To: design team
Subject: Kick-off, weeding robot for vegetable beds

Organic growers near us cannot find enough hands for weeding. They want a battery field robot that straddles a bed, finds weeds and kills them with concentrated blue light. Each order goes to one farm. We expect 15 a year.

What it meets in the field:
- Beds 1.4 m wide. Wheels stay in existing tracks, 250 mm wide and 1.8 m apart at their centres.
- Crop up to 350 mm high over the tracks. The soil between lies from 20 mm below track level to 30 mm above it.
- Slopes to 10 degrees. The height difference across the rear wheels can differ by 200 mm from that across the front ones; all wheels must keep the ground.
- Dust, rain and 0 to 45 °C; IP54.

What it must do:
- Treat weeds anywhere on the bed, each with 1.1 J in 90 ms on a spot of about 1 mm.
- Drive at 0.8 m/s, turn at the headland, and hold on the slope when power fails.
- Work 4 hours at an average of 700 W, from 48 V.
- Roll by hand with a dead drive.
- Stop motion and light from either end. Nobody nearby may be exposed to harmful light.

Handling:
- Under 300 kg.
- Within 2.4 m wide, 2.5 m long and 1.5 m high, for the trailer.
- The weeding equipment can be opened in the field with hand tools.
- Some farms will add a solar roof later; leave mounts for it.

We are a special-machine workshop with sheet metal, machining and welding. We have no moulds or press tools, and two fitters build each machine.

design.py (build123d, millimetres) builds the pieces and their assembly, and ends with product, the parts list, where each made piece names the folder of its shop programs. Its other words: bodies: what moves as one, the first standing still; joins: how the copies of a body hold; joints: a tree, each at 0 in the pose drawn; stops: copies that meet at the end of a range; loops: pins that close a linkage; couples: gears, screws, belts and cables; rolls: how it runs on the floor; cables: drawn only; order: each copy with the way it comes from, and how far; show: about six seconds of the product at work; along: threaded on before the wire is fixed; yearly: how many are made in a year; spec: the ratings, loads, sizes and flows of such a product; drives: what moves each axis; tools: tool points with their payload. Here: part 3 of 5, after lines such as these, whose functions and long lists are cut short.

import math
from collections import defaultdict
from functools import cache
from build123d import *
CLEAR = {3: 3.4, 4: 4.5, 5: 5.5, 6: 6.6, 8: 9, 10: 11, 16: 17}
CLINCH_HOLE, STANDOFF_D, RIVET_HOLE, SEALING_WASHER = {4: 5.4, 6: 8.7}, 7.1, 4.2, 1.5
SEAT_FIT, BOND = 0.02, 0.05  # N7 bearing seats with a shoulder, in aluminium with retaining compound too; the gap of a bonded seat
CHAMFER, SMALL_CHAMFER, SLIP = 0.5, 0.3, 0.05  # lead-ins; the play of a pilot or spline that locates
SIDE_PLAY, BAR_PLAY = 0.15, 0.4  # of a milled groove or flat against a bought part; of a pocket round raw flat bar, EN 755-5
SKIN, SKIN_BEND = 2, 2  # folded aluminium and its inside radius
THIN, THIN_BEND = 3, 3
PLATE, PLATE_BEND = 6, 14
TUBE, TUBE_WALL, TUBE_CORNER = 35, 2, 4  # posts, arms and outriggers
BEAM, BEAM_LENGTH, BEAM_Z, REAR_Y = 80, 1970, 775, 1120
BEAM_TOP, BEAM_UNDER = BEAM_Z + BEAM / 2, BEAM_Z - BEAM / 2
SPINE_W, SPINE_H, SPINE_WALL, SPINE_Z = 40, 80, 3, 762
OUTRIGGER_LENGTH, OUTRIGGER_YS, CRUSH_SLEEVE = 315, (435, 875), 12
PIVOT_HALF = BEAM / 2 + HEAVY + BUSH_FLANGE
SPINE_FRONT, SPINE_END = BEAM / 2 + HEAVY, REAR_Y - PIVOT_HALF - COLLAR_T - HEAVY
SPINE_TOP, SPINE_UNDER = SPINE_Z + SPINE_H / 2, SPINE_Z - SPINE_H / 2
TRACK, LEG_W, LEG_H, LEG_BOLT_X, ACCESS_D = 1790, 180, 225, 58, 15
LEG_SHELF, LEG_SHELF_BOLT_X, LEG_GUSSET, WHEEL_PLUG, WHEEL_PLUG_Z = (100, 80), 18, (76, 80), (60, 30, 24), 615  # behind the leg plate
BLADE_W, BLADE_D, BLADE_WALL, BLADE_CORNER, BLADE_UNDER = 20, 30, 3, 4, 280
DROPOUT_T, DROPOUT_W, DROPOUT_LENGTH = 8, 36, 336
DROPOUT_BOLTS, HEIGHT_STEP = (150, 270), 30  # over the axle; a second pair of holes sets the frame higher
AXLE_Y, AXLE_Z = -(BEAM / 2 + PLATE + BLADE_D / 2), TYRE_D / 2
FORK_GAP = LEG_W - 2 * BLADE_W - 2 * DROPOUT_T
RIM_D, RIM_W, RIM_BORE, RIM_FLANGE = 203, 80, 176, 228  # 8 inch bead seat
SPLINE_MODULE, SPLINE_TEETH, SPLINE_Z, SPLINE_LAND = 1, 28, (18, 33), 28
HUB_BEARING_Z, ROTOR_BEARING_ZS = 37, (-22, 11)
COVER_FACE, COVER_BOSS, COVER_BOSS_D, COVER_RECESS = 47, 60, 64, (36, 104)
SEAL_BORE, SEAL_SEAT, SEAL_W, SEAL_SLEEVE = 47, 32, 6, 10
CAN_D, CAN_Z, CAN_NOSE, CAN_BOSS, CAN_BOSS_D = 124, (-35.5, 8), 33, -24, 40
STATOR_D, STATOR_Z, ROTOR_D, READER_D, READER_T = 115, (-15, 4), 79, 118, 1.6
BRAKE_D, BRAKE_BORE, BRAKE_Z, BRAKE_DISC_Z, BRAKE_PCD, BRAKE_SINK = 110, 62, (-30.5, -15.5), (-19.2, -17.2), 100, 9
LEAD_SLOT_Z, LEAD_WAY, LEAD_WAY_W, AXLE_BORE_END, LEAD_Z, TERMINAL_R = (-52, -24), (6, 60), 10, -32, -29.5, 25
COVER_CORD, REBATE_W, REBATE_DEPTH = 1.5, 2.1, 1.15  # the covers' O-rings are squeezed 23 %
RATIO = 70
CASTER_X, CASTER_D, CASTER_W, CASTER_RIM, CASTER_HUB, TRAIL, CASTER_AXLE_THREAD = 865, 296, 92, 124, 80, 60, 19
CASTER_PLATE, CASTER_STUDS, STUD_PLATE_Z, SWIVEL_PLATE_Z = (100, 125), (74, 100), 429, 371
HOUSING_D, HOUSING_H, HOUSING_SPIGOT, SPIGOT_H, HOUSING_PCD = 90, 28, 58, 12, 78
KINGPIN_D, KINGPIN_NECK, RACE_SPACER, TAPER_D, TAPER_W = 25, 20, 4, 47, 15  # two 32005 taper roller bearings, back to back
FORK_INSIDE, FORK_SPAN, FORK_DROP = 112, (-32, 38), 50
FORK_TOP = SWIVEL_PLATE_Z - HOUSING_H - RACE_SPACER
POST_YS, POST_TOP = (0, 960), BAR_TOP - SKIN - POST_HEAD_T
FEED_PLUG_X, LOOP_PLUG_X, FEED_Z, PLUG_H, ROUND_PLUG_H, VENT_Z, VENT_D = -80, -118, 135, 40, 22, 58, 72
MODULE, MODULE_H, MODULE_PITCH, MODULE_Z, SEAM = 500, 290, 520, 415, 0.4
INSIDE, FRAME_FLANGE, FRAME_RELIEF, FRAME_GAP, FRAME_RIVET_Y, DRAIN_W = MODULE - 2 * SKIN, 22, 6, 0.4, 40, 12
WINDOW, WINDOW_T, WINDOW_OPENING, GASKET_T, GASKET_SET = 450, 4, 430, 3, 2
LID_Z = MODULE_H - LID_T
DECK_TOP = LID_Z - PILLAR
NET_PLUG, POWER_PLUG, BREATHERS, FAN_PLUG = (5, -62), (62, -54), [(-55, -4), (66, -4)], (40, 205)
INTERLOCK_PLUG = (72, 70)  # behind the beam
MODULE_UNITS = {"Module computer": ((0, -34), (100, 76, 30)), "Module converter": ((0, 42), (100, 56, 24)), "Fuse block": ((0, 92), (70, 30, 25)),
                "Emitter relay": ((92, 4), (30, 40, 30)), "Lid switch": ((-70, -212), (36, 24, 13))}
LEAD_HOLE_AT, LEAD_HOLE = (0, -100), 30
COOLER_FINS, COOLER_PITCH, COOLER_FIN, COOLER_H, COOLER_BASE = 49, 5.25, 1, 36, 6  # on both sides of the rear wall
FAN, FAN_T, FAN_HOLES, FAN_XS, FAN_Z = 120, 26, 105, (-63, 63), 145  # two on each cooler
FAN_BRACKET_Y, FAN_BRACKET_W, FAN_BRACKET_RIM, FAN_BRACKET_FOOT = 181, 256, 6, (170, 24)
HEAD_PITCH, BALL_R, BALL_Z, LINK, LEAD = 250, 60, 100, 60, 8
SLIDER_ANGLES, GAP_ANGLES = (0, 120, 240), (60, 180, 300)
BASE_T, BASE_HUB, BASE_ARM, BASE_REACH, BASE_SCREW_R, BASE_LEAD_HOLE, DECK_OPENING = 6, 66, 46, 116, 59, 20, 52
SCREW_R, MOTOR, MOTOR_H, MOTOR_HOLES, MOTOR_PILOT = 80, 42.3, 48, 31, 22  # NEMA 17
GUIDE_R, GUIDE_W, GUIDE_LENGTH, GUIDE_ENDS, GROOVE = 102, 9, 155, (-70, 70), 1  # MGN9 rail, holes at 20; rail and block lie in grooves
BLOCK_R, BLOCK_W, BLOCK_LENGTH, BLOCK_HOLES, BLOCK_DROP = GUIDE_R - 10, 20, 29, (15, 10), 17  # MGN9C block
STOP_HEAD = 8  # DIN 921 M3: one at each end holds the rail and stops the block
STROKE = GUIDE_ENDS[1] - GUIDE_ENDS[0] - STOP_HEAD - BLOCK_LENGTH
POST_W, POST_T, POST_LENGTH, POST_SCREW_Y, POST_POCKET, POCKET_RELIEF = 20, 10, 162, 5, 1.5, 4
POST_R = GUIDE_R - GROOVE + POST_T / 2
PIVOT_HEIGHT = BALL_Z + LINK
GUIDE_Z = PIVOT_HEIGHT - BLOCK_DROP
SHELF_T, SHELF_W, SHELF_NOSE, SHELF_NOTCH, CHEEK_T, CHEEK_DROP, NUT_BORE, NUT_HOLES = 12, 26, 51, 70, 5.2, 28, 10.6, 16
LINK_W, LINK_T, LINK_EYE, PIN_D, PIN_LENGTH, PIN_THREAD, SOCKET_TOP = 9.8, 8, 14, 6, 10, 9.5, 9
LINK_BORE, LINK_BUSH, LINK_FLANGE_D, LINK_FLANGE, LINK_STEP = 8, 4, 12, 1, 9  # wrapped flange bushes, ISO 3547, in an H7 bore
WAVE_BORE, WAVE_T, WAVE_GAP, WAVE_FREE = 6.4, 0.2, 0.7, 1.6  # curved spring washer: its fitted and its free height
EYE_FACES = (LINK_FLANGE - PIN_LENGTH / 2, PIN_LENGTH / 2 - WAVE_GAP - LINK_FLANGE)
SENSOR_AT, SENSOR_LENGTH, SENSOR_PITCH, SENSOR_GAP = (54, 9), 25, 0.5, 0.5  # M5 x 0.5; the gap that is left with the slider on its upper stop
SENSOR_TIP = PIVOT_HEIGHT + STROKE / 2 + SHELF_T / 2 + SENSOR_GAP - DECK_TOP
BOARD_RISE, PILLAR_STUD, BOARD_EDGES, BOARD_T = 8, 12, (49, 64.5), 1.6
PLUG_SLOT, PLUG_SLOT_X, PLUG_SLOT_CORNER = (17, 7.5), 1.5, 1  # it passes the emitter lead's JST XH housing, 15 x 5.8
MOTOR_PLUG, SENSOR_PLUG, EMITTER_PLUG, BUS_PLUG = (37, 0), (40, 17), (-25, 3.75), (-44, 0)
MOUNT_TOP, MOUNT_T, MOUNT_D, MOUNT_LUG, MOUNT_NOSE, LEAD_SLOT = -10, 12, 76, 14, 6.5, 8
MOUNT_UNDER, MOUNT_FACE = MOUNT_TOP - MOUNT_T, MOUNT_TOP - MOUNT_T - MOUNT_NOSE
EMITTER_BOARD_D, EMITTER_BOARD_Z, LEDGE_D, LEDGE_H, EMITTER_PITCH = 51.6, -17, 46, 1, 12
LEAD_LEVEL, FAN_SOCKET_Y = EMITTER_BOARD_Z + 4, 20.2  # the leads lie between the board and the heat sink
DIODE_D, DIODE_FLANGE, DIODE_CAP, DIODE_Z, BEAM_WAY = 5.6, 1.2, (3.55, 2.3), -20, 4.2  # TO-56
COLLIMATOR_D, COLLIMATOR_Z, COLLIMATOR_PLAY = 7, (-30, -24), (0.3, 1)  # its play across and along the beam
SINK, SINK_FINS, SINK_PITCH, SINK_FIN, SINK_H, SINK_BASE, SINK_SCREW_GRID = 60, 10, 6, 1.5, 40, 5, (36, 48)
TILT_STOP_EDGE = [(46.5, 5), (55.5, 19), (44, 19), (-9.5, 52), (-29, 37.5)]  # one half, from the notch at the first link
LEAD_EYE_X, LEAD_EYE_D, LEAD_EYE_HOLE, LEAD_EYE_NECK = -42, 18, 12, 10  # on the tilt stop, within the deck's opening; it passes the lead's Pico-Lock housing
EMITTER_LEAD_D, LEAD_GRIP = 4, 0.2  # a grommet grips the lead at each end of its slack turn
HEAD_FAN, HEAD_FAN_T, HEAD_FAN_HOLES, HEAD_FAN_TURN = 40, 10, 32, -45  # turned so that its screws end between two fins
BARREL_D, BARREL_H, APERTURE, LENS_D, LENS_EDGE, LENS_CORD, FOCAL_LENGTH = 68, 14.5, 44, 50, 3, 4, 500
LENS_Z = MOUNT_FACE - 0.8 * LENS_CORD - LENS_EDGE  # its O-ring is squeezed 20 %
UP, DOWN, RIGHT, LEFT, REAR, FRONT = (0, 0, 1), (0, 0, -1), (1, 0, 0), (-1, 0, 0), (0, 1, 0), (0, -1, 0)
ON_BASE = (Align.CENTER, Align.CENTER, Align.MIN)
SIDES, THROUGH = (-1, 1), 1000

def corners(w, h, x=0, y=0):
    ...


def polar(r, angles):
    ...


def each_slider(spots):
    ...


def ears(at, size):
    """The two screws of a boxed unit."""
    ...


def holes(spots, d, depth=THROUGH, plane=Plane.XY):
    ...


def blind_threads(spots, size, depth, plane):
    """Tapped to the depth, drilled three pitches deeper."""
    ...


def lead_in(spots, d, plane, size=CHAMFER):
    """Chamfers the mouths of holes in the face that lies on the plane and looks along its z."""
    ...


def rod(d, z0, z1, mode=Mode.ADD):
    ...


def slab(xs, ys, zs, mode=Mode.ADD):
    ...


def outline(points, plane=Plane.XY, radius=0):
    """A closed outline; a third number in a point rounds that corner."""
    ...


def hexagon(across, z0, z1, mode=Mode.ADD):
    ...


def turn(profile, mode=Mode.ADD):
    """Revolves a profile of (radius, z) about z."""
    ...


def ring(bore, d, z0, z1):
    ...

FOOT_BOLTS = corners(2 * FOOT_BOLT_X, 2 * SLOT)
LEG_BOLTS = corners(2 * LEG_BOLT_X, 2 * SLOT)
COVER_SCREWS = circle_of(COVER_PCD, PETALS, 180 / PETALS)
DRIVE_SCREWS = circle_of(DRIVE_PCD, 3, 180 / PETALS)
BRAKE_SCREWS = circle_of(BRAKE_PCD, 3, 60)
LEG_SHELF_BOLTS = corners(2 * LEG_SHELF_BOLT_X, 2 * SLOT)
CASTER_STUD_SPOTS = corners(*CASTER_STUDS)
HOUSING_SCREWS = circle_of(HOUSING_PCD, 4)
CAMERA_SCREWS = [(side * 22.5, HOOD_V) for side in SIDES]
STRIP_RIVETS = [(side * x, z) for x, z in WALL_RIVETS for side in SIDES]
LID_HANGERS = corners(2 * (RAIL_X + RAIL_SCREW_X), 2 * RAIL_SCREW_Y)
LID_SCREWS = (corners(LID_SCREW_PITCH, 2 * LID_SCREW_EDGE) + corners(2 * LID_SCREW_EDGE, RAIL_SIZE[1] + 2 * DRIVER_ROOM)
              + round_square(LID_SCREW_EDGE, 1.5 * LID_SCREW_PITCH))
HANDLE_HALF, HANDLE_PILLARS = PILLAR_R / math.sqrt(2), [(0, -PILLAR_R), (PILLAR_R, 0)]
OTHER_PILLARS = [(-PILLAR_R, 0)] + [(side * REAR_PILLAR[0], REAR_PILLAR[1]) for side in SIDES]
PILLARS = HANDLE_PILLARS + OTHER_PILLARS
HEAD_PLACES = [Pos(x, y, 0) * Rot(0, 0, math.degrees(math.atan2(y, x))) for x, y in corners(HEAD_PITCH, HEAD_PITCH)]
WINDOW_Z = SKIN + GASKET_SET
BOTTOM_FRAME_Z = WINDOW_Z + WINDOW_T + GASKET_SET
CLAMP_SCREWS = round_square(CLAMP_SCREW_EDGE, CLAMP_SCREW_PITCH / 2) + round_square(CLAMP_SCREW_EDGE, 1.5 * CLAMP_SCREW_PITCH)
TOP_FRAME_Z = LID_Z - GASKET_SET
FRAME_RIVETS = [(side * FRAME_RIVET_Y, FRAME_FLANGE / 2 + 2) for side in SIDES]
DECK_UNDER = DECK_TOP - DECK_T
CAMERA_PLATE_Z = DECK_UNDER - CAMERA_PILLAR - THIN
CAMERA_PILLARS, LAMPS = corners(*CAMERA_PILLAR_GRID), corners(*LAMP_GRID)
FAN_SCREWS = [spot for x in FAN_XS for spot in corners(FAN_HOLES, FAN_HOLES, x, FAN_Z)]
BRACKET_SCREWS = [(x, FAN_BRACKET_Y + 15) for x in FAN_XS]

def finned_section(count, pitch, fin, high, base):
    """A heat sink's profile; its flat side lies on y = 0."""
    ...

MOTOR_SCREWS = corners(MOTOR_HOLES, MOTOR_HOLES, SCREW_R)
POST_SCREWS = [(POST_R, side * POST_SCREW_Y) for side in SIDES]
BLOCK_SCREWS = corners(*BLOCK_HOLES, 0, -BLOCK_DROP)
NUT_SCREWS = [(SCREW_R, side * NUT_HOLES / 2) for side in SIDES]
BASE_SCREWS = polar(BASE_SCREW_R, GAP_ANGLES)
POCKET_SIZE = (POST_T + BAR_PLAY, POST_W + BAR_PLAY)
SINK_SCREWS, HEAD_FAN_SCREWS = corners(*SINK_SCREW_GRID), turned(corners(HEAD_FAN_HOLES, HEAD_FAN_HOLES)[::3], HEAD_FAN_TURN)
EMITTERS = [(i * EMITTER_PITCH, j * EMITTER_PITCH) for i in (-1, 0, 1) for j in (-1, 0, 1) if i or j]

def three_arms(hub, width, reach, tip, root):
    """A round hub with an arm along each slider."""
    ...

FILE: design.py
def make_head_base():
    """A bored pilot locates each motor, and a pocket in the underside each rail's post."""
    with BuildPart() as base:
        extrude(three_arms(BASE_HUB, BASE_ARM, BASE_REACH, 8, 8), BASE_T)
        with BuildSketch(), PolarLocations(POST_R, len(SLIDER_ANGLES)):
            Rectangle(*POCKET_SIZE)
            with Locations(*corners(*POCKET_SIZE)):
                Circle(POCKET_RELIEF / 2)
        extrude(amount=POST_POCKET, mode=Mode.SUBTRACT)
        holes([(0, 0)], BASE_LEAD_HOLE)
        holes(each_slider([(SCREW_R, 0)]), MOTOR_PILOT + SLIP)
        lead_in(each_slider([(SCREW_R, 0)]), MOTOR_PILOT + SLIP, Plane.XY.offset(BASE_T))
        holes(each_slider(MOTOR_SCREWS), CLEAR[3])
        holes(each_slider(POST_SCREWS) + BASE_SCREWS, CLEAR[4])
        holes(each_slider([SENSOR_AT]), 5)
    return base.part


def make_rail_post():
    """It hangs from z = 0, with its end in the base's pocket; the rail lies in its groove, on x = 0, pushed against one flank."""
    groove = (GUIDE_W + SIDE_PLAY) / 2
    with BuildPart() as post:
        slab((-GROOVE, POST_T - GROOVE), (-POST_W / 2, POST_W / 2), (-POST_LENGTH, POST_POCKET))
        chamfer(post.edges().group_by(Axis.Z)[-1].filter_by(Axis.X), CHAMFER)
        slab((-GROOVE, 0), (-groove, groove), (-POST_LENGTH, POST_POCKET), Mode.SUBTRACT)
        blind_threads([(x - GUIDE_R, y) for x, y in POST_SCREWS], 4, 11, Plane.XY.offset(POST_POCKET))
        holes([(0, GUIDE_Z - DECK_TOP + z) for z in GUIDE_ENDS], 3, plane=Plane.YZ)
    return post.part


def make_carriage():
    """The link's pivot lies on z = 0; the guide's block lies in the groove, pushed against one flank."""
    side, cheek, lug, back, groove = SHELF_W / 2, BLOCK_R - CHEEK_T, PIN_LENGTH / 2, BLOCK_R + GROOVE, (BLOCK_W + SIDE_PLAY) / 2
    with BuildPart() as carriage:
        extrude(outline([(SHELF_NOSE, lug), (SHELF_NOTCH, lug, 3.5), (SHELF_NOTCH, -side), (back, -side), (back, side), (SHELF_NOSE, side)]), SHELF_T / 2, both=True)
        slab((cheek, back), (-side, side), (-CHEEK_DROP, 0))
        slab((BLOCK_R, back), (-groove, groove), (-CHEEK_DROP, SHELF_T), Mode.SUBTRACT)
        holes([(SCREW_R, 0)], NUT_BORE)
        holes(NUT_SCREWS, CLEAR[3])
        holes(BLOCK_SCREWS, CLEAR[3], plane=Plane.YZ)
        holes([(BALL_R, 0)], 5, plane=Plane.XZ)
    return carriage.part


def make_link():
    """The pivot lies along z, the ball at y = -LINK; the eye is faced down for the flanges of its two bushes."""
    foot = SOCKET_TOP - LINK
    with BuildPart() as link:
        with BuildSketch() as shape:
            Circle(LINK_EYE / 2)
            Rectangle(LINK_T, -foot, align=(Align.CENTER, Align.MAX))
            fillet(shape.vertices().filter_by(lambda v: -LINK_EYE / 2 < v.Y < -1), 5)
        extrude(amount=LINK_W / 2, both=True)
        holes([(0, 0)], LINK_BORE)
        for way, face in zip((DOWN, UP), EYE_FACES):
            slab((-LINK_EYE, LINK_EYE), (-LINK_STEP, LINK_EYE), (face, way[2] * LINK_W), Mode.SUBTRACT)
            lead_in([(0, 0)], LINK_BORE, Plane((0, 0, face), z_dir=way), SMALL_CHAMFER)
        blind_threads([(0, 0)], 4, 10, Plane.XZ.offset(-foot))
    return link.part


def make_link_bush():
    """Its flange lies on z = 0."""
    r, outer, end = PIN_D / 2, LINK_BORE / 2 + 0.015, LINK_FLANGE - LINK_BUSH
    with BuildPart() as bush:
        turn([(r, LINK_FLANGE), (LINK_FLANGE_D / 2, LINK_FLANGE), (LINK_FLANGE_D / 2, 0), (outer, 0), (outer, end), (r, end)])
    return bush.part


def make_wave_washer():
    """Under the pivot screw's head, on z = 0, it presses the link's bushes against the carriage, so that the link has no side play."""
    r, rise = LINK_FLANGE_D / 2, WAVE_FREE - WAVE_T
    bow = (r * r + rise * rise) / (2 * rise) + WAVE_T
    with BuildPart() as washer:
        add(ring(WAVE_BORE, LINK_FLANGE_D, -2, 2))
        with BuildSketch(Plane.XZ), Locations((0, (WAVE_FREE - WAVE_GAP) / 2 - bow)):
            Circle(bow)
            Circle(bow - WAVE_T, mode=Mode.SUBTRACT)
        extrude(amount=LINK_FLANGE_D, both=True, mode=Mode.INTERSECT)
    return washer.part


def make_diode_mount():
    """It is the platform of the mechanism, and holds each laser diode in line with its collimator; the balls' plane is z = 0."""
    floor, seat = Plane.XY.offset(EMITTER_BOARD_Z - LEDGE_H), COLLIMATOR_D + COLLIMATOR_PLAY[0]
    with BuildPart() as mount:
        extrude(Pos(0, 0, MOUNT_UNDER) * three_arms(MOUNT_D / 2, MOUNT_LUG, BALL_R + MOUNT_LUG / 2, 6, 6), MOUNT_T)
        turn([(0, MOUNT_UNDER), (LENS_D / 2, MOUNT_UNDER), (LENS_D / 2, MOUNT_FACE), (0, MOUNT_FACE)])
        rod(EMITTER_BOARD_D + 0.4, EMITTER_BOARD_Z, MOUNT_TOP, Mode.SUBTRACT)
        rod(LEDGE_D, EMITTER_BOARD_Z - LEDGE_H, EMITTER_BOARD_Z, Mode.SUBTRACT)
        slab((-MOUNT_D, 0), (-LEAD_SLOT / 2, LEAD_SLOT / 2), (EMITTER_BOARD_Z, MOUNT_TOP), Mode.SUBTRACT)
        holes(EMITTERS, BEAM_WAY)
        holes(EMITTERS, DIODE_D + BOND, floor.origin.Z - DIODE_Z, floor)
        lead_in(EMITTERS, DIODE_D + BOND, floor, SMALL_CHAMFER)
        holes(EMITTERS, seat, COLLIMATOR_Z[1] + COLLIMATOR_PLAY[1] - MOUNT_FACE, Plane.XY.offset(MOUNT_FACE))
        lead_in(EMITTERS, seat, Plane((0, 0, MOUNT_FACE), RIGHT, DOWN), SMALL_CHAMFER)
        holes(polar(BALL_R, SLIDER_ANGLES), 4)
        holes(SINK_SCREWS, CLEAR[3])
    return mount.part


def sink_section():
    return finned_section(SINK_FINS, SINK_PITCH, SINK_FIN, SINK_H, SINK_BASE)


def make_heat_sink():
    """Its fins run along z. Under its fan it sheds 8 W, when the head fires a quarter of the time, at 6 K over the box's air."""
    with BuildPart() as sink:
        extrude(sink_section(), SINK / 2, both=True)
        holes([(y, x) for x, y in SINK_SCREWS], CLEAR[3], plane=Plane.XZ)
    return sink.part


def make_tilt_stop():
    """It lies on the heat sink and carries the fan and the lead. Whatever the sliders are told, a link meets its edge before the focus is 25 outside the head's square.

    That is at 15 to 22 degrees of tilt; a slider's peak force then presses the link on it with 330 N.
    """
    with BuildPart() as stop:
        extrude(outline(TILT_STOP_EDGE + [(x, -y) for x, y in TILT_STOP_EDGE[::-1]], radius=2), THIN, dir=UP)
        with BuildSketch(), Locations((LEAD_EYE_X, 0)):
            Circle(LEAD_EYE_D / 2)
            Rectangle(-LEAD_EYE_X, LEAD_EYE_NECK, align=(Align.MIN, Align.CENTER))
        extrude(amount=THIN)
        fillet([edge for edge in stop.edges().filter_by(Axis.Z) if edge.center().X < 0 and math.isclose(abs(edge.center().Y), LEAD_EYE_NECK / 2)], 2)
        holes([(LEAD_EYE_X, 0)], LEAD_EYE_HOLE)
        holes([(0, 0)], HEAD_FAN - 4)
        holes(SINK_SCREWS, CLEAR[3])
        holes(HEAD_FAN_SCREWS, 4)
    return stop.part


def make_lens_barrel():
    """Its bore centres the lens, and centres it on the mount's nose."""
    seat, lip = LENS_D / 2 + 0.1, LENS_Z - MOUNT_UNDER
    with BuildPart() as barrel:
        turn([(seat + CHAMFER, 0), (BARREL_D / 2, 0), (BARREL_D / 2, 1 - BARREL_H), (BARREL_D / 2 - 1, -BARREL_H), (APERTURE / 2, -BARREL_H),
              (APERTURE / 2, lip), (seat, lip), (seat, -CHAMFER)])
        blind_threads(SINK_SCREWS, 3, 9.5, Plane.XY)
    return barrel.part


def make_emitter_board():
    """It joins the diodes' pins to the lead, and carries their ballast and thermistor."""
    with BuildPart() as board:
        rod(EMITTER_BOARD_D, 0, BOARD_T)
    return board.part

def driver_outline():
    """A triangle whose sides pass the motors, with its corners cut off behind the screws."""
    near, far = BOARD_EDGES
    half = (far - near / 2) / math.sin(math.radians(60))
    return each_slider([(near, -half), (near, half)])


def make_driver_board():
    with BuildPart() as board:
        extrude(outline(driver_outline()), BOARD_T)
        holes(BASE_SCREWS, 4.3)
        with BuildSketch(), Locations((PLUG_SLOT_X, 0)):
            RectangleRounded(*PLUG_SLOT, PLUG_SLOT_CORNER)
        extrude(amount=BOARD_T, both=True, mode=Mode.SUBTRACT)
    return board.part


def make_focusing_lens():
    crown = (APERTURE / 2 - 0.5) ** 2 / (2 * 0.517 * FOCAL_LENGTH)  # crown glass, n = 1.517
    with BuildPart() as lens:
        with BuildSketch(Plane.XZ):
            with BuildLine():
                Polyline((0, LENS_EDGE + crown), (0, 0), (LENS_D / 2, 0), (LENS_D / 2, LENS_EDGE), (APERTURE / 2 - 0.5, LENS_EDGE))
                TangentArc((0, LENS_EDGE + crown), (APERTURE / 2 - 0.5, LENS_EDGE), tangent=(1, 0))
            make_face()
        revolve(axis=Axis.Z)
    return lens.part


def make_laser_diode():
    """Its flange's datum face lies on z = 0, and it shines down. Its three pins are drawn only as far as the board"""
    with BuildPart() as diode:
        rod(DIODE_D, 0, DIODE_FLANGE)
        rod(DIODE_CAP[0], -DIODE_CAP[1], 0)
        with Locations(*polar(1, (0, 90, 180))):
            Box(0.4, 0.4, EMITTER_BOARD_Z - DIODE_Z, align=ON_BASE)
    return diode.part


def make_collimator():
    with BuildPart() as cell:
        rod(COLLIMATOR_D, *COLLIMATOR_Z)
    return cell.part


def make_slider_motor():
    """Its face lies on z = 0; the encoder and its loop sit in the cap."""
    with BuildPart() as motor:
        Box(MOTOR, MOTOR, MOTOR_H, align=ON_BASE)
        chamfer(motor.edges().filter_by(Axis.Z), 4)
        rod(MOTOR_PILOT, -2, 0)
        holes([(0, 0)], 8.1, 30)
        holes(corners(MOTOR_HOLES, MOTOR_HOLES), 3, 5)
    return motor.part


def make_lead_screw():
    with BuildPart() as screw:
        rod(8, PIVOT_HEIGHT - STROKE / 2 - SHELF_T - DECK_TOP - BASE_T, 30)
    return screw.part


def make_lead_nut():
    with BuildPart() as part:
        rod(22, 0, 3.5)
        rod(10.2, -11.5, 0)
        holes([(0, 0)], 8.05)
        holes([(x - SCREW_R, y) for x, y in NUT_SCREWS], 3)
    return part.part


def make_guide_rail():
    """It lies on z = 0 and runs along y. The six holes between its end ones are left out"""
    spots = [(0, y) for y in GUIDE_ENDS]
    with BuildPart() as rail:
        Box(GUIDE_W, GUIDE_LENGTH, 6.5, align=ON_BASE)
        with Locations((-4.5, 0, 4.5), (4.5, 0, 4.5)):
            Box(2, GUIDE_LENGTH, 1.5, mode=Mode.SUBTRACT)
        holes(spots, 3.5)
        holes(spots, 6, 3.5, Plane.XY.offset(6.5))
    return rail.part


def make_guide_block():
    with BuildPart() as block:
        slab((-BLOCK_W / 2, BLOCK_W / 2), (-BLOCK_LENGTH / 2, BLOCK_LENGTH / 2), (2, 10))
        slab((-4.55, 4.55), (-BLOCK_LENGTH, BLOCK_LENGTH), (0, 6.6), Mode.SUBTRACT)
        with Locations((-4.55, 0, 4.5), (4.55, 0, 4.5)):
            Box(2, BLOCK_LENGTH, 1.44)
        holes(corners(*BLOCK_HOLES), 3, 3.5, Plane.XY.offset(10))
    return block.part


def make_stop_screw():
    with BuildPart() as screw:
        rod(3, -12, 0)
        rod(STOP_HEAD, 0, 1.8)
        slab((-STOP_HEAD, STOP_HEAD), (-0.4, 0.4), (0.9, 2), Mode.SUBTRACT)
    return screw.part


def make_home_sensor():
    """With the lock nut that comes on it; the base's underside is z = 0."""
    with BuildPart() as sensor:
        rod(5, SENSOR_TIP, SENSOR_TIP + SENSOR_LENGTH)
        hexagon(7, BASE_T, BASE_T + 2.5)
    return sensor.part


def make_pivot_screw():
    with BuildPart() as screw:
        rod(10, 0, 4.5)
        rod(PIN_D - 0.04, -PIN_LENGTH, 0)
        rod(5, -PIN_LENGTH - PIN_THREAD, -PIN_LENGTH)
        hexagon(3, 2, 4.5, Mode.SUBTRACT)
    return screw.part


def make_ball_stud():
    with BuildPart() as stud:
        Sphere(5)
        rod(3.2, MOUNT_TOP, 0)
        hexagon(7, MOUNT_TOP, MOUNT_TOP + 2.5)
        rod(4, MOUNT_TOP - 5.5, MOUNT_TOP)
    return stud.part


def make_ball_socket():
    with BuildPart() as socket:
        turn([(0, -1.2), (6.5, -1.2), (6.5, 5), (4, SOCKET_TOP), (2, SOCKET_TOP), (2, SOCKET_TOP + 8), (0, SOCKET_TOP + 8)])
        Sphere(5.02, mode=Mode.SUBTRACT)
    return socket.part


def make_board_pillar():
    with BuildPart() as pillar:
        hexagon(7, 0, BOARD_RISE)
        rod(4, -PILLAR_STUD, 0)
        holes([(0, 0)], 4, 7, Plane.XY.offset(BOARD_RISE))
    return pillar.part


# ======== Putting it together

places, bodies = defaultdict(list), defaultdict(list, frame=[])
BLACK_LEAD, RED_LEAD, BLUE_LEAD = "black rubber", "#c8323c plastic", "#2f6fd0 plastic"
joins, joints, loops, couples, stops, drives, tools, wheels, cables = [], [], [], [], [], [], [], [], []


def facing(at, way=UP, x=None):
    """The place of a piece whose z points that way."""
    return Location(Plane(at, x or (RIGHT if abs(way[0]) < 0.9 else REAR), way))


def level(spots, z, way=UP):
    return [facing((x, y, z), way) for x, y in spots]


class Kit:
    """Pieces that are put together in one frame of their own, with the steps that fit them."""

    def __init__(self, name, at=Location(), body="frame", travel=60):
        self.name, self.at, self.body, self.travel, self.steps = name, at, body, travel, []

    def point(self, *xyz):
        return [round(v, 4) for v in (self.at * Pos(*xyz)).position]

    def way(self, xyz):
        return [round(b - a, 4) for a, b in zip(self.point(0, 0, 0), self.point(*xyz))]

    def copy(self, piece, place, body=None):
        places[piece].append(self.at * place)
        name = f"{piece}-{len(places[piece])}"
        bodies[body or self.body].append(name)
        return name

    def step(self, names, way, travel=None):
        self.steps.append({"put": names, "from": self.way(way), "travel": travel or self.travel} if self.steps else {"put": names})
        return names

    def put(self, piece, place=Location(), way=UP, body=None, **held):
        """One copy in a step of its own; held names its joins, such as weld=[...]."""
        name, = self.step([self.copy(piece, place, body)], way)
        joins.extend([name, other, kind] for kind, others in held.items() for other in others)
        return name

    def fit(self, piece, spots, body=None, way=None, **held):
        """Copies that go in side by side, along their own z if no way is given: screws, nuts, washers."""
        names = self.step([self.copy(piece, spot, body) for spot in spots], way or tuple(Plane(spots[0]).z_dir))
        joins.extend([name, other, kind] for name in names for kind, others in held.items() for other in others)
        return names

    def unit(self, parts, place=Location(), way=UP):
        """The parts of one bought unit, as {piece: body} or {piece: (body, place)}."""
        return self.step([self.copy(piece, *((place, on) if isinstance(on, str) else on[::-1])) for piece, on in parts.items()], way)

    def add(self, kit, way=UP, travel=None):
        self.steps.append({"group": kit.name, "steps": kit.steps})
        self.steps.append({"put": ["@" + kit.name], "from": self.way(way), "travel": travel or self.travel})

    def joint(self, name, kind, on, at, axis, **more):
        joints.append({"name": name, "type": kind, "on": on, "moves": name, "at": self.point(*at), "axis": self.way(axis), **more})
        return name

    def cable(self, d, finish, *points, bend=None):
        """A cable along straight runs between the points, with round bends."""
        points, through = [Vector(self.point(*p)) for p in points], []
        runs = [b - a for a, b in zip(points, points[1:])]
        leads = [0] + [(bend or 4 * d) * math.tan(math.radians(a.get_angle(b)) / 2) for a, b in zip(runs, runs[1:])] + [0]
        fits = [min(1, run.length / (leads[k] + leads[k + 1] + 1e-9)) for k, run in enumerate(runs)]
        leads = [0] + [lead * min(pair) for lead, pair in zip(leads[1:], zip(fits, fits[1:]))] + [0]
        for k, run in enumerate(runs):
            way = run.normalized()
            ends = [points[k] + way * leads[k], points[k + 1] - way * leads[k + 1]]
            through += [[self.body, [round(v, 2) for v in p], [round(v, 4) for v in way]] for p in ends[(ends[1] - ends[0]).length < 1:]]
        cables.append({"d": d, "finish": finish, "through": through})

    def boxed(self, piece, at, size, z):
        name = self.put(piece, Pos(*at, z))
        self.fit("Screw M4x8", level(ears(at, size), z + 3))
        return name

    def bearing(self, number, place, way, inner, outer, seat):
        rings = self.unit({f"Bearing {number} inner ring": inner, f"Bearing {number} outer ring": outer}, place, way)
        joins.append([rings[1], seat, "press"])
        return rings


def build_link(at, name):
    kit = Kit(name, at, name, 20)
    link = kit.put("Link")
    for way, face in zip((DOWN, UP), EYE_FACES):
        kit.fit("Link bush", level([(0, 0)], face, way), press=[link])
    return kit


def build_concentrator(at, name, links):
    """Eight laser diodes of 1.5 W, each with a collimator of its own; the lens images their 15 um stripes onto one spot of 1 mm."""
    kit, top = Kit(name + " concentrator", at * Pos(0, 0, BALL_Z), name), MOUNT_TOP + SINK_H + THIN
    mount = kit.put("Diode mount")
    kit.fit("Laser diode", level(EMITTERS, DIODE_Z), glue=[mount])  # thermal epoxy
    kit.put("Emitter board", Pos(0, 0, EMITTER_BOARD_Z), glue=[mount])  # the diodes' pins are soldered from above
    # With its diode lit, each collimator is gripped by its end, set to 3 um until its beam is parallel to the others, and bonded with UV adhesive.
    kit.fit("Collimator", level(EMITTERS, 0), way=DOWN, glue=[mount])
    optics = Kit(name + " optics", kit.at, name)
    optics.put("Lens barrel", Pos(0, 0, MOUNT_UNDER))
    lens = optics.put("Focusing lens", Pos(0, 0, LENS_Z))
    optics.put("Lens O-ring", Pos(0, 0, (LENS_Z + LENS_EDGE + MOUNT_FACE) / 2))
    kit.add(optics, DOWN)
    kit.put("Heat sink", facing((0, 0, MOUNT_TOP), RIGHT))  # on thermal paste
    stop = kit.put("Tilt stop", Pos(0, 0, top - THIN))
    kit.fit("Screw M3x60", level(SINK_SCREWS, top))
    kit.put("Eye grommet", Pos(LEAD_EYE_X, 0, top - THIN), press=[stop])
    kit.put("Head fan", Pos(0, 0, top) * Rot(0, 0, HEAD_FAN_TURN))
    kit.fit("Screw M4x14", level(HEAD_FAN_SCREWS, top + HEAD_FAN_T))
    for angle, link in zip(SLIDER_ANGLES, links):
        ball = Rot(0, 0, angle) * Pos(BALL_R, 0, 0)
        kit.unit({"Ball stud": name, "Ball socket": link}, ball)
        kit.add(build_link(kit.at * ball * facing((0, 0, LINK), FRONT), link))
    down, inside = -SINK / 2 - 5, [(-22, 2.8), (-19, 13), (-10, FAN_SOCKET_Y), (0, FAN_SOCKET_Y)]
    kit.cable(1.6, BLACK_LEAD, (-HEAD_FAN / 2, 8, top + 5), (down, 12, top + 5), *[(x, y, LEAD_LEVEL) for x, y in [(down, 2.8), *inside]], bend=5)
    tools.append({"on": lens, "at": kit.point(0, 0, LENS_Z), "payload_kg": 0})  # the light is the tool
    return kit


def build_slider(head, angle, name):
    """Motor, rail and carriage of one leg, fitted to the head's base."""
    kit = Kit(name, head.at * Rot(0, 0, angle))
    kit.steps = head.steps
    screw, motor_z, stroke = name + " screw", DECK_TOP + BASE_T, [-STROKE / 2, STROKE / 2]
    on_shelf = Pos(SCREW_R, 0, PIVOT_HEIGHT + SHELF_T / 2)
    motor, spindle, lead_nut = kit.unit({"Slider motor": "frame", "Lead screw": screw, "Lead nut": (name, on_shelf)}, Pos(SCREW_R, 0, motor_z))
    kit.fit("Screw M3x10", level(MOTOR_SCREWS, DECK_TOP, DOWN))
    kit.put("Home sensor", Pos(*SENSOR_AT, DECK_TOP))

    guide = Kit(name + " guide", kit.at)
    on_rail = lambda rise, y, z: facing((GUIDE_R - rise, y, GUIDE_Z + z), LEFT, FRONT)
    guide.put("Rail post", Pos(GUIDE_R, 0, DECK_TOP))
    _, block = guide.unit({"Guide rail": "frame", "Guide block": name}, on_rail(0, 0, 0), LEFT)
    stoppers = guide.fit("Stop screw", [on_rail(6.5, 0, z) for z in GUIDE_ENDS])
    guide.put("Carriage", Pos(0, 0, PIVOT_HEIGHT), LEFT, name)
    guide.fit("Screw M3x8", [facing((BLOCK_R - CHEEK_T, y, PIVOT_HEIGHT + z), LEFT) for y, z in BLOCK_SCREWS], name)
    kit.add(guide, DOWN)
    kit.fit("Screw M4x14", level(POST_SCREWS, motor_z))  # tightened with the carriage at the top, where the lead nut lines the post up
    kit.fit("Screw M3x16", level(NUT_SCREWS, PIVOT_HEIGHT - SHELF_T / 2, DOWN), name)

    kit.joint(name, "slide", "frame", (SCREW_R, 0, PIVOT_HEIGHT), UP, range=stroke)
    kit.joint(screw, "hinge", "frame", (SCREW_R, 0, motor_z), UP)
    kit.joint(name + " link", "hinge", name, (BALL_R, 0, PIVOT_HEIGHT), REAR)
    couples.append({"follows": screw, "drive": name, "ratio": -360 / LEAD, "between": [spindle, lead_nut], "unit": True})
    board = motor_z + BOARD_RISE + BOARD_T
    kit.cable(3, BLACK_LEAD, (SCREW_R - MOTOR / 2, 0, motor_z + 40), (MOTOR_PLUG[0], 0, motor_z + 40), (*MOTOR_PLUG, board))
    kit.cable(2, BLACK_LEAD, (*SENSOR_AT, DECK_TOP + SENSOR_TIP + SENSOR_LENGTH), (*SENSOR_AT, board + 22), (*SENSOR_PLUG, board + 22), (*SENSOR_PLUG, board))
    stops.extend({"joint": name, "at": end, "between": [block, stopper]} for end, stopper in zip(stroke, stoppers))
    drives.append({"joint": name, "by": [motor, spindle], "rated": 60, "peak": 120, "speed": 200})
    return kit


def build_head(at, name):
    """It tilts 20 degrees to the corners of its 250 square; 12 W of light give a weed 1.1 J in 90 ms.

    The focus lies 534 under the balls.
    On any of its stops the barrel clears the window by 3."""
    kit = Kit(name, at)
    base = kit.put("Head base", Pos(0, 0, DECK_TOP))
    sliders = [build_slider(kit, angle, f"{name} slider {k}") for k, angle in enumerate(SLIDER_ANGLES, 1)]
    links = [slider.name + " link" for slider in sliders]
    kit.add(build_concentrator(at, name, links), DOWN)
    for slider in sliders:
        pivot = Kit(slider.name + " pivot", slider.at * facing((BALL_R, -PIN_LENGTH / 2, PIVOT_HEIGHT), FRONT), slider.name, 30)
        pivot.put("Pivot screw")
        pivot.put("Wave washer", way=DOWN)
        slider.add(pivot, FRONT)
    kit.put("Lead grommet", Pos(0, 0, DECK_TOP), press=[base])  # after the emitter lead's plug has come up through the bare hole
    sliders[0].joint(name, "ball", links[0], (BALL_R, 0, BALL_Z), UP, range=[-50, 50])
    loops.extend({"between": [link, name], "type": "ball", "at": slider.point(BALL_R, 0, BALL_Z)} for slider, link in zip(sliders[1:], links[1:]))

    # The emitters' lead leaves by the mount's slot and hangs between its two grommets in one slack turn, which takes up the stroke.
    low, board, plug = BALL_Z + LEAD_LEVEL, DECK_TOP + BASE_T + BOARD_RISE + BOARD_T, Vector(EMITTER_PLUG)
    slack = [(name, (0, -1, low), LEFT), (name, (LEAD_EYE_X + 14, -1, low), LEFT), (name, (LEAD_EYE_X, 0, low + 14), UP), (name, (LEAD_EYE_X, 0, low + 48), UP),
             (name, (-14, -24, low + 70), (1, -0.2, 0.2)), (name, (24, 0, low + 77), (0, 1, 0.2)), ("frame", (0, 24, low + 85), (-1, 0, 0.2)),
             ("frame", (-24, 0, low + 93), (0, -1, 0.2)), ("frame", (0, -24, low + 101), (1, 0, 0.4)), ("frame", (0, 0, DECK_TOP - 8), UP), ("frame", (0, 0, board + 8), UP),
             ("frame", plug / 2 + (0, 0, board + 8 + plug.length / 2), tuple(plug.normalized())), ("frame", (*EMITTER_PLUG, board + 8), DOWN), ("frame", (*EMITTER_PLUG, board), DOWN)]
    cables.append({"d": EMITTER_LEAD_D, "finish": RED_LEAD, "through": [[body, kit.point(*p), kit.way(way)] for body, p, way in slack]})
    return kit


def build_box(at, name):
    """The sealed box with its window and coolers; its corners, its seams and every screw through its skin are set in sealant."""
    kit, wall, squeeze = Kit(name + " box", at, travel=MODULE / 2 + 20), MODULE / 2, (GASKET_T - GASKET_SET) / 2
    floor = kit.put("Bottom frame", Pos(0, 0, BOTTOM_FRAME_Z))
    kit.fit("Standoff M4x10", level(CLAMP_SCREWS, BOTTOM_FRAME_Z + SKIN, DOWN), press=[floor], way=UP)  # the window clamp seats on them
    right = kit.put("Module wall", way=RIGHT, glue=[floor])
    top = Kit(name + " top frame", at)
    frame = top.put("Top frame", facing((0, 0, TOP_FRAME_Z), DOWN), glue=[right])
    top.fit("Standoff M4x4", level(LID_SCREWS, TOP_FRAME_Z - SKIN), press=[frame], way=DOWN)  # the lid seats on them
    kit.add(top, LEFT)
    left = kit.put("Module wall", Rot(0, 0, 180), LEFT, glue=[floor, frame])

    kit.travel = 80
    for way in (LEFT, RIGHT):
        kit.fit("Rivet 4x4", [facing((way[0] * wall, y, TOP_FRAME_Z - z), way) for y, z in FRAME_RIVETS])
    kit.put("Seam strip", facing((0, SKIN - wall, 0), REAR, LEFT), REAR)
    kit.fit("Rivet 4x4", [facing((x, -wall, z), FRONT) for x, z in STRIP_RIVETS])
    kit.put("Inner cooler", Pos(0, wall - SKIN, 0) * Rot(0, 0, 180), FRONT, glue=[left, right])  # thermal adhesive
    kit.put("Outer cooler", Pos(0, wall, 0), REAR, glue=[left, right])
    kit.fit("Screw M4x14", [facing((x, wall + COOLER_BASE, z), REAR) for x, z in STRIP_RIVETS])
    kit.fit("Cooler fan", [facing((x, wall + COOLER_H, FAN_Z), REAR) for x in FAN_XS])
    kit.fit("Screw M4x60", [facing((x, wall + COOLER_H + FAN_T, z), REAR) for x, z in FAN_SCREWS])
    kit.put("Lid magnet", Pos(MODULE_UNITS["Lid switch"][0][0], SKIN - wall, DECK_TOP), REAR, glue=[left])
    kit.put("Window gasket", Pos(0, 0, WINDOW_Z + WINDOW_T - squeeze), DOWN, glue=[floor])  # EPDM sponge, adhesive on top; the pane is pressed on it dry
    clamp = Kit(name + " window", at)
    bed = clamp.put("Window gasket", Pos(0, 0, SKIN - squeeze), glue=[clamp.put("Window clamp")])  # adhesive on both sides; it is renewed with the pane
    clamp.put("Window", Pos(0, 0, WINDOW_Z), glue=[bed])
    kit.add(clamp, DOWN)
    kit.fit("Button screw M4x8", level(CLAMP_SCREWS, 0, DOWN))
    kit.put("Lid gasket", Pos(0, 0, TOP_FRAME_Z - squeeze))
    (x, y), out, over = FAN_PLUG, wall + COOLER_H + FAN_T / 2, MODULE_H + ROUND_PLUG_H
    rim = FAN_Z + FAN / 2
    kit.cable(3, BLACK_LEAD, (x, out, rim), (x, out, over + 14), (x, y, over + 14), (x, y, over))
    kit.cable(3, BLACK_LEAD, (-x, out, rim), (-x, out, rim + 20), (x - 4, out, rim + 50), (x - 4, out, over + 14), (x - 4, y, over + 14), (x - 4, y, over))
    return kit


def build_lid(at, name):
    kit = Kit(name + " lid", at)
    lid = kit.put("Module lid", Pos(0, 0, LID_Z))
    kit.fit("Clinch nut M6", level(LID_HANGERS, LID_Z, DOWN), press=[lid])
    kit.fit("Network plug", level([NET_PLUG], MODULE_H))
    kit.fit("Fan plug", level([FAN_PLUG], MODULE_H))
    kit.fit("Interlock plug", level([INTERLOCK_PLUG], MODULE_H))
    kit.fit("Breather", level(BREATHERS, MODULE_H))
    kit.fit("Panel nut M12", level([NET_PLUG, FAN_PLUG, INTERLOCK_PLUG, *BREATHERS], LID_Z, DOWN))
    kit.fit("Power plug", level([POWER_PLUG], MODULE_H))
    kit.fit("Panel nut M16", level([POWER_PLUG], LID_Z, DOWN))
    return kit


def build_camera(at, name):
    """The aiming camera and its lamps; they look through the window without touching it."""
    kit, top = Kit(name + " camera", at), CAMERA_PLATE_Z + THIN
    kit.put("Camera plate", Pos(0, 0, CAMERA_PLATE_Z))
    kit.fit("Stereo camera", level([(0, 0)], CAMERA_PLATE_Z, DOWN))
    kit.fit("Screw M3x8", level([(x, 0) for x, _ in CAMERA_SCREWS], top))
    kit.fit("Illuminator", level(LAMPS, CAMERA_PLATE_Z, DOWN))
    kit.fit("Panel nut M12", level(LAMPS, top))
    kit.fit("Camera pillar", level(CAMERA_PILLARS, top))
    kit.fit("Button screw M5x12", level(CAMERA_PILLARS, CAMERA_PLATE_Z, DOWN))
    return kit


def build_inner_fan(at, name):
    kit, back = Kit(name + " inner fan", at), FAN_BRACKET_Y + SKIN
    bracket = kit.put("Fan bracket")
    kit.fit("Clinch nut M4", [facing((x, FAN_BRACKET_Y, z), FRONT) for x, z in FAN_SCREWS], press=[bracket])
    kit.fit("Clinch nut M4", level(BRACKET_SCREWS, DECK_UNDER - SKIN, DOWN), press=[bracket])
    kit.fit("Cooler fan", [facing((x, back, FAN_Z), REAR) for x in FAN_XS])
    kit.fit("Button screw M4x30", [facing((x, back + FAN_T, z), REAR) for x, z in FAN_SCREWS])
    return kit


def build_deck(at, name):
    """Four heads, the camera and all the module's electrics on the intermediate plate, hung from the lid; they are wired before the lid goes on."""
    kit = Kit(name + " deck", at, travel=200)
    deck = kit.put("Intermediate plate", Pos(0, 0, DECK_UNDER))
    kit.put("Deck grommet", Pos(*LEAD_HOLE_AT, DECK_UNDER), press=[deck])
    kit.fit("Deck pillar", level(PILLARS, DECK_TOP))
    kit.fit("Button screw M5x16", level(PILLARS, DECK_UNDER, DOWN))
    kit.add(build_camera(at, name), DOWN)
    kit.fit("Button screw M5x16", level(CAMERA_PILLARS, DECK_TOP))
    kit.add(build_inner_fan(at, name), DOWN)
    kit.fit("Screw M4x12", level(BRACKET_SCREWS, DECK_TOP))
    for piece, (spot, size) in MODULE_UNITS.items():
        kit.boxed(piece, spot, size, DECK_TOP)
    board, over = DECK_TOP + BASE_T + BOARD_RISE, LID_Z - 13

    def terminal(piece, x=0, y=0):
        (u, v), size = MODULE_UNITS[piece]
        return (u + x, v + y, DECK_TOP + size[2])

    def arch(d, finish, a, b, *by, top=over):
        kit.cable(d, finish, a, *[(*spot[:2], top) for spot in (a, *by, b)], b, bend=3.2 * d)

    for k, place in enumerate(HEAD_PLACES, 1):
        kit.add(build_head(at * place, f"{name} head {k}"))
        kit.fit("Board pillar", [place * spot for spot in level(BASE_SCREWS, DECK_TOP + BASE_T)])
        kit.put("Driver board", place * Pos(0, 0, board))
        kit.fit("Screw M4x8", [place * spot for spot in level(BASE_SCREWS, board + BOARD_T)])
        x, y, _ = (place * Pos(*BUS_PLUG)).position
        arch(5, BLACK_LEAD, terminal("Fuse block", math.copysign(28, x), math.copysign(8, y)), (x, y, board + BOARD_T))
    kit.add(build_lid(at, name))
    kit.put("Lid handle", Rot(0, 0, 45) * Pos(0, -HANDLE_HALF, MODULE_H))
    kit.fit("Button screw M5x16", level(HANDLE_PILLARS, MODULE_H + THIN) + level(OTHER_PILLARS, MODULE_H))

    (x, y), stud_end = POWER_PLUG, MODULE_H - 12
    kit.cable(4, RED_LEAD, (x, y + 8, LID_Z - 7.5), (x, y + 60, LID_Z - 7.5), (*terminal("Module converter", 30, -10)[:2], LID_Z - 7.5), terminal("Module converter", 30, -10))
    kit.cable(4, BLUE_LEAD, (*NET_PLUG, stud_end), (*NET_PLUG, terminal("Module computer")[2]))
    arch(4, RED_LEAD, terminal("Module converter", 0, 10), terminal("Fuse block", 0, -8))
    arch(4, RED_LEAD, terminal("Module converter", 40, 10), terminal("Emitter relay", 0, 10))
    arch(4, RED_LEAD, terminal("Emitter relay", -8, 0), terminal("Fuse block", 14, -8))
    arch(4, BLACK_LEAD, terminal("Fuse block", -14, -8), terminal("Module computer", -14, 20))
    arch(3, BLACK_LEAD, terminal("Lid switch"), terminal("Emitter relay", 0, -10), (0, -195), (0, -90))
    for end in (terminal("Module converter", 44, 22), terminal("Emitter relay", 9, 0)):
        arch(3, BLACK_LEAD, (*INTERLOCK_PLUG, stud_end), end, top=over - 6)
    rear = FAN_BRACKET_Y + SKIN + FAN_T / 2
    kit.cable(3, RED_LEAD, terminal("Fuse block", 7, 8), (7, 100, over - 10), (0, 125, over - 10), (0, FAN_PLUG[1] - 20, over - 10), (*FAN_PLUG, over - 10), (*FAN_PLUG, stud_end), bend=10)
    fins = INSIDE / 2 - COOLER_H
    for side in SIDES:
        kit.cable(2, RED_LEAD, terminal("Fuse block", 2 * side - 7, 8), (2 * side - 7, 100, over - 15), (2 * side, 125, over - 15), (2 * side, fins - 2, over - 15),
                  (2 * side, fins - 2, DECK_UNDER - 9), (20 * side, rear, DECK_UNDER - 9), (20 * side, rear, FAN_Z + FAN / 2), bend=6)
    (_, computer), (_, depth, high) = MODULE_UNITS["Module computer"]
    ends = [(0, 0, CAMERA_PLATE_Z)] + [(x, y, CAMERA_PLATE_Z + 12) for x, y in LAMPS]
    for (x, y, z), k in zip(ends, (0, -2, -1, 2, 1)):
        way_up, rise = (LEAD_HOLE_AT[0] + 4 * k, LEAD_HOLE_AT[1]), CAMERA_PLATE_Z + 36
        port = (way_up[0], computer - depth / 2, DECK_TOP + high - 12)
        kit.cable(3, BLACK_LEAD, (x, y, z), (x, y, rise), (*way_up, rise), (*way_up, port[2]), port)
    return kit


def build_module(x, name):
    """For service, lid and deck stay on the beam: with the fans' plug and the lid's screws out, the box is lowered 290 and drawn out to the front."""
    at = Pos(x, 0, MODULE_Z)
    kit = Kit(name, at, travel=250)
    kit.steps += build_box(at, name).steps
    kit.add(build_deck(at, name))
    kit.fit("Button screw M4x8", level(LID_SCREWS, MODULE_H))
    return kit


class Beam(Kit):
    """A cross beam, with the nuts that slide into its slots from the nearer end."""

    def __init__(self, name, piece, y, body):
        super().__init__(name, body=body)
        self.y, self.nuts = y, []
        self.beam = self.put(piece, facing((0, y, BEAM_Z), RIGHT))

    def bolt(self, kit, screw, spots, way, grip):
        """Screws a piece of that thickness to the face that points that way; the spots lie on the face."""
        self.nuts += [(spot, way) for spot in spots]
        return kit.fit(screw, [kit.at.inverse() * facing(Vector(spot) + Vector(way) * grip, way) for spot in spots], self.body)

    def close(self, kit):
        for spot, way in sorted(self.nuts, key=lambda n: abs(n[0][0])):
            self.travel = BEAM_LENGTH / 2 - abs(spot[0]) + 30
            self.put("Slot nut", facing(spot, way), RIGHT if spot[0] > 0 else LEFT)
        for way in (LEFT, RIGHT):
            kit.put("End cap", facing((way[0] * BEAM_LENGTH / 2, self.y, BEAM_Z), way), way, self.body, press=[self.beam])


def build_spine():
    """Fillet welded in a jig, then powder coated."""
    kit, ends = Kit("spine"), []
    spine = kit.put("Spine", facing((0, SPINE_FRONT, SPINE_Z), REAR))
    kit.put("Spine flange", facing((0, SPINE_FRONT, SPINE_Z), FRONT), FRONT, weld=[spine])
    pivot = Kit("pivot")
    bracket = pivot.put("Pivot bracket", Pos(0, REAR_Y, BEAM_Z), weld=[spine])
    pivot.put("Pivot pin", facing((0, REAR_Y - PIVOT_HALF, BEAM_Z), FRONT), REAR, weld=[bracket])
    kit.add(pivot, REAR)
    for y in OUTRIGGER_YS:
        for way in (LEFT, RIGHT):
            root = facing((way[0] * SPINE_W / 2, y, SPINE_UNDER + TUBE / 2), way, (0, way[0], 0))
            ends.append((kit.put("Outrigger", root, way, weld=[spine]), root * Pos(0, 0, OUTRIGGER_LENGTH)))
    post = kit.put("Rear post", Pos(0, POST_YS[1], SPINE_TOP), weld=[spine])
    kit.put("Post head", Pos(0, POST_YS[1], POST_TOP), weld=[post])
    for outrigger, end in ends:
        kit.fit("Tube cap", [end], press=[outrigger])
    return kit


def build_hub(side, name):
    """Motor, brake, encoder and reducer inside the wheel; its z points outboard."""
    centre, wheel, rotor = (side * TRACK / 2, AXLE_Y, AXLE_Z), name + " wheel", name + " rotor"
    kit, (left, right) = Kit(name + " hub", facing(centre, (side, 0, 0)), travel=130), ROTOR_BEARING_ZS
    kit.put("Drive axle")

    spinner = Kit(rotor, kit.at, rotor)
    sleeve = spinner.put("Rotor sleeve")
    magnets = spinner.put("Wheel rotor", way=DOWN, glue=[sleeve])
    spinner.put("Encoder ring", glue=[sleeve])
    spinner.bearing(6805, Pos(0, 0, left), DOWN, "frame", rotor, sleeve)
    spinner.put("Rotor spacer", body="frame")
    spinner.bearing(6805, Pos(0, 0, right), UP, "frame", rotor, sleeve)
    kit.add(spinner, DOWN)
    kit.put("Rotor shim", way=DOWN)  # faced to suit, so that the nuts clamp the stack without loading the hub's bearings
    kit.put("Can key", way=LEFT)

    can = Kit(name + " can", kit.at)
    shell = can.put("Motor can")
    can.unit({"Brake field": "frame", "Brake disc": rotor})
    can.fit("Countersunk screw M4x10", level(BRAKE_SCREWS, CAN_Z[0], DOWN))
    stator = can.put("Wheel stator", glue=[shell])
    kit.add(can, DOWN)
    kit.put("Encoder reader", glue=[shell])
    _, eccentric, output = kit.unit({"Reducer carrier": "frame", "Reducer input": rotor, "Reducer ring": wheel})
    kit.put("Race spacer", Pos(0, 0, SPLINE_Z[1]))
    for end, way, piece in ((Rot(180, 0, 0), DOWN, "Hub cover"), (Location(), UP, "Drive cover")):
        lid, seal = Kit(f"{name} {piece.lower()}", kit.at * end, wheel), end * Pos(0, 0, (RIM_W - REBATE_DEPTH) / 2)
        cover = lid.put(piece)
        lid.bearing(6205, Pos(0, 0, HUB_BEARING_Z), DOWN, "frame", wheel, cover)
        lid.put("Lip seal", Pos(0, 0, COVER_BOSS - SEAL_W), press=[cover])
        if way == DOWN:
            kit.add(lid, way)
            kit.put("Cover O-ring", seal, body=wheel)
            drum = kit.put("Hub shell", body=wheel)
        else:
            tyre = kit.put("Drive tyre", kit.at.inverse() * facing(centre, LEFT), body=wheel, press=[drum])
            kit.put("Cover O-ring", seal, body=wheel)
            kit.add(lid, way)
            kit.fit("Sealing washer M8", level(DRIVE_SCREWS, COVER_FACE), wheel)
            kit.fit("Screw M8x25", level(DRIVE_SCREWS, COVER_FACE + SEALING_WASHER), wheel)  # 22 N m; their clamp carries the drive
        kit.fit("Screw M5x16", [end * spot for spot in level(COVER_SCREWS, COVER_FACE)], wheel)
    for end, way in ((Rot(180, 0, 0), DOWN), (Location(), UP)):
        kit.put("Seal sleeve", end * Pos(0, 0, FORK_GAP / 2 - SEAL_SLEEVE), way)  # its bore, and the axle's round the lead, are filled with sealant
        outward = way[2] * side
        kit.put("Dropout", kit.at.inverse() * facing(Vector(centre) + (outward * FORK_GAP / 2, 0, 0), (outward, 0, 0), (0, outward, 0)), way)
        kit.put("Washer M16", end * Pos(0, 0, FORK_GAP / 2 + DROPOUT_T), way)
        kit.put("Lock nut M16", end * Pos(0, 0, FORK_GAP / 2 + DROPOUT_T + 3), way)  # 50 N m

    # The stator's three cores of 2 mm2 and the encoder's lead pass the brake to its terminal block, potted in the can's slot.
    terminal, rim, floor = BRAKE_BORE / 2 + 2, BRAKE_D / 2, BRAKE_Z[0]
    for y in (-2.7, 0, 2.7):
        kit.cable(2.6, RED_LEAD, (rim + 1.5, y, STATOR_Z[0]), (rim + 1.5, y, floor - 1.5), (terminal, y, floor - 1.5), bend=8)
    kit.cable(2, BLACK_LEAD, (LEAD_WAY[1] - 1.1, 0, CAN_Z[1] - READER_T), (LEAD_WAY[1] - 1.1, 0, floor - 3.9), (terminal, 0, floor - 3.9), bend=10.4)
    for body in (wheel, rotor):
        kit.joint(body, "hinge", "frame", (0, 0, 0), (0, 0, side))
    couples.append({"follows": rotor, "drive": wheel, "ratio": RATIO, "between": [eccentric, output], "unit": True})
    drives.append({"joint": wheel, "by": [stator, magnets], "rated": 100, "peak": 200, "speed": 270, "brake": True})
    wheels.append([wheel, tyre])
    return kit

def fit_leg(robot, beam, side, name):
    """Track and height are set with a key: the leg's nuts slide along the beam, and the dropouts have a second pair of holes."""
    x, back = side * TRACK / 2, -BEAM / 2
    fork = Kit(name + " fork", Pos(x, 0, 0))
    plate = fork.put("Leg plate", facing((0, back, BEAM_Z), FRONT))
    blades = [fork.put("Fork blade", Pos(s * (LEG_W - BLADE_W) / 2, AXLE_Y, BLADE_UNDER) * Rot(0, 0, 90 - 90 * s), FRONT, weld=[plate]) for s in SIDES]
    fork.put("Leg cap", Pos(0, AXLE_Y, BEAM_TOP - THIN), weld=[plate, *blades])
    fork.put("Leg face plate", facing((0, back - PLATE - BLADE_D, BEAM_Z), FRONT), FRONT, weld=blades)
    shelf = fork.put("Leg shelf", Pos(0, 0, BEAM_UNDER - PLATE), REAR, weld=[plate])
    fork.put("Leg gusset", facing((-PLATE / 2, back, BEAM_UNDER - PLATE), RIGHT), REAR, weld=[plate, shelf])
    robot.add(fork, FRONT)
    beam.bolt(robot, "Screw M8x16", [(x + u, back, BEAM_Z + v) for u, v in LEG_BOLTS], FRONT, PLATE)
    beam.bolt(robot, "Screw M8x16", [(x + u, v, BEAM_UNDER) for u, v in LEG_SHELF_BOLTS], DOWN, PLATE)
    plug = facing((x, back, WHEEL_PLUG_Z), REAR)
    robot.put("Wheel plug", plug, REAR)
    robot.fit("Screw M4x8", [plug * spot for spot in level(ears((0, 0), WHEEL_PLUG), 3)])
    hub = build_hub(side, name)
    robot.add(hub, DOWN)
    for way in (LEFT, RIGHT):
        spots = [facing((x + way[0] * LEG_W / 2, AXLE_Y, AXLE_Z + z), way) for z in DROPOUT_BOLTS]
        robot.fit("Blade sleeve", spots)
        robot.fit("Button screw M8x30", spots)  # with thread lock
    return hub


def fit_caster(rocker, beam, side, name):
    at, swivel, wheel = Pos(side * CASTER_X, REAR_Y, 0), name + " swivel", name + " caster wheel"
    leg = Kit(name + " caster post", at, "rocker")
    post = leg.put("Caster post", Pos(0, 0, STUD_PLATE_Z + PLATE))
    leg.put("Foot plate", Pos(0, 0, BEAM_UNDER - PLATE), weld=[post])
    leg.put("Stud plate", Pos(0, 0, STUD_PLATE_Z), DOWN, weld=[post])
    rocker.add(leg, DOWN)
    beam.bolt(rocker, "Screw M8x16", [(side * CASTER_X + u, REAR_Y + v, BEAM_UNDER) for u, v in FOOT_BOLTS], DOWN, PLATE)

    kit, under = Kit(name + " caster", at, "rocker", 110), SWIVEL_PLATE_Z - HOUSING_H
    housing = kit.put("Swivel housing", Pos(0, 0, SWIVEL_PLATE_Z))
    kit.bearing(32005, Pos(0, 0, SWIVEL_PLATE_Z + SPIGOT_H - TAPER_W), UP, swivel, "rocker", housing)
    kit.put("Race spacer", Pos(0, 0, under + SEAL_W + TAPER_W), DOWN, swivel)  # faced to suit, for a light preload
    kit.bearing(32005, Pos(0, 0, under + SEAL_W), DOWN, swivel, "rocker", housing)
    kit.put("Lip seal", facing((0, 0, under + SEAL_W), DOWN), DOWN, press=[housing])
    kit.put("Swivel plate", Pos(0, 0, SWIVEL_PLATE_Z))
    kit.fit("Button screw M6x16", level(HOUSING_SCREWS, SWIVEL_PLATE_Z + PLATE))
    kit.fit("Bolt M10x110", level(CASTER_STUD_SPOTS, SWIVEL_PLATE_Z, DOWN))
    kit.fit("Nut M10", level(CASTER_STUD_SPOTS, STUD_PLATE_Z - 8.4))
    kit.put("Kingpin", Pos(0, 0, SWIVEL_PLATE_Z + SPIGOT_H), body=swivel)
    kit.put("Seal sleeve", Pos(0, 0, FORK_TOP), DOWN, swivel)
    fork = Kit(name + " caster fork", at, swivel)
    crown = fork.put("Fork crown", Pos(0, 0, FORK_TOP))
    for x, way in ((-FORK_INSIDE / 2 - PLATE, LEFT), (FORK_INSIDE / 2, RIGHT)):
        fork.put("Fork leg", facing((x, 0, FORK_TOP), RIGHT), way, weld=[crown])
    kit.add(fork, DOWN)
    kit.fit("Washer M16", level([(0, 0)], FORK_TOP - PLATE, DOWN), swivel)
    kit.fit("Lock nut M16", level([(0, 0)], FORK_TOP - PLATE - 3, DOWN), swivel)
    kit.put("Swivel cap", Pos(0, 0, SWIVEL_PLATE_Z + PLATE), press=[housing])

    hub = Kit(wheel, at * facing((0, TRAIL, CASTER_D / 2), RIGHT), wheel)
    rim, tyre = hub.unit({"Caster rim": wheel, "Caster tyre": wheel})
    ends = ((Rot(180, 0, 0), DOWN), (Location(), UP))
    for end, way in ends:
        hub.bearing(6004, end * Pos(0, 0, CASTER_HUB / 2 - 12), way, swivel, wheel, rim)
    hub.put("Caster axle", body=swivel)
    for end, way in ends:
        hub.put("Caster spacer", end, way, swivel)
    kit.add(hub, DOWN)
    for way in (LEFT, RIGHT):
        kit.fit("Bolt M10x20, thread lock", [facing((way[0] * (FORK_INSIDE / 2 + PLATE), TRAIL, CASTER_D / 2), way)], swivel)
    rocker.add(kit, DOWN)
    rocker.fit("Nut M10", [at * spot for spot in level(CASTER_STUD_SPOTS, STUD_PLATE_Z + PLATE)])
    kit.joint(swivel, "hinge", "rocker", (0, 0, SWIVEL_PLATE_Z), UP)
    kit.joint(wheel, "hinge", swivel, (0, TRAIL, CASTER_D / 2), RIGHT)
    wheels.append([wheel, tyre])
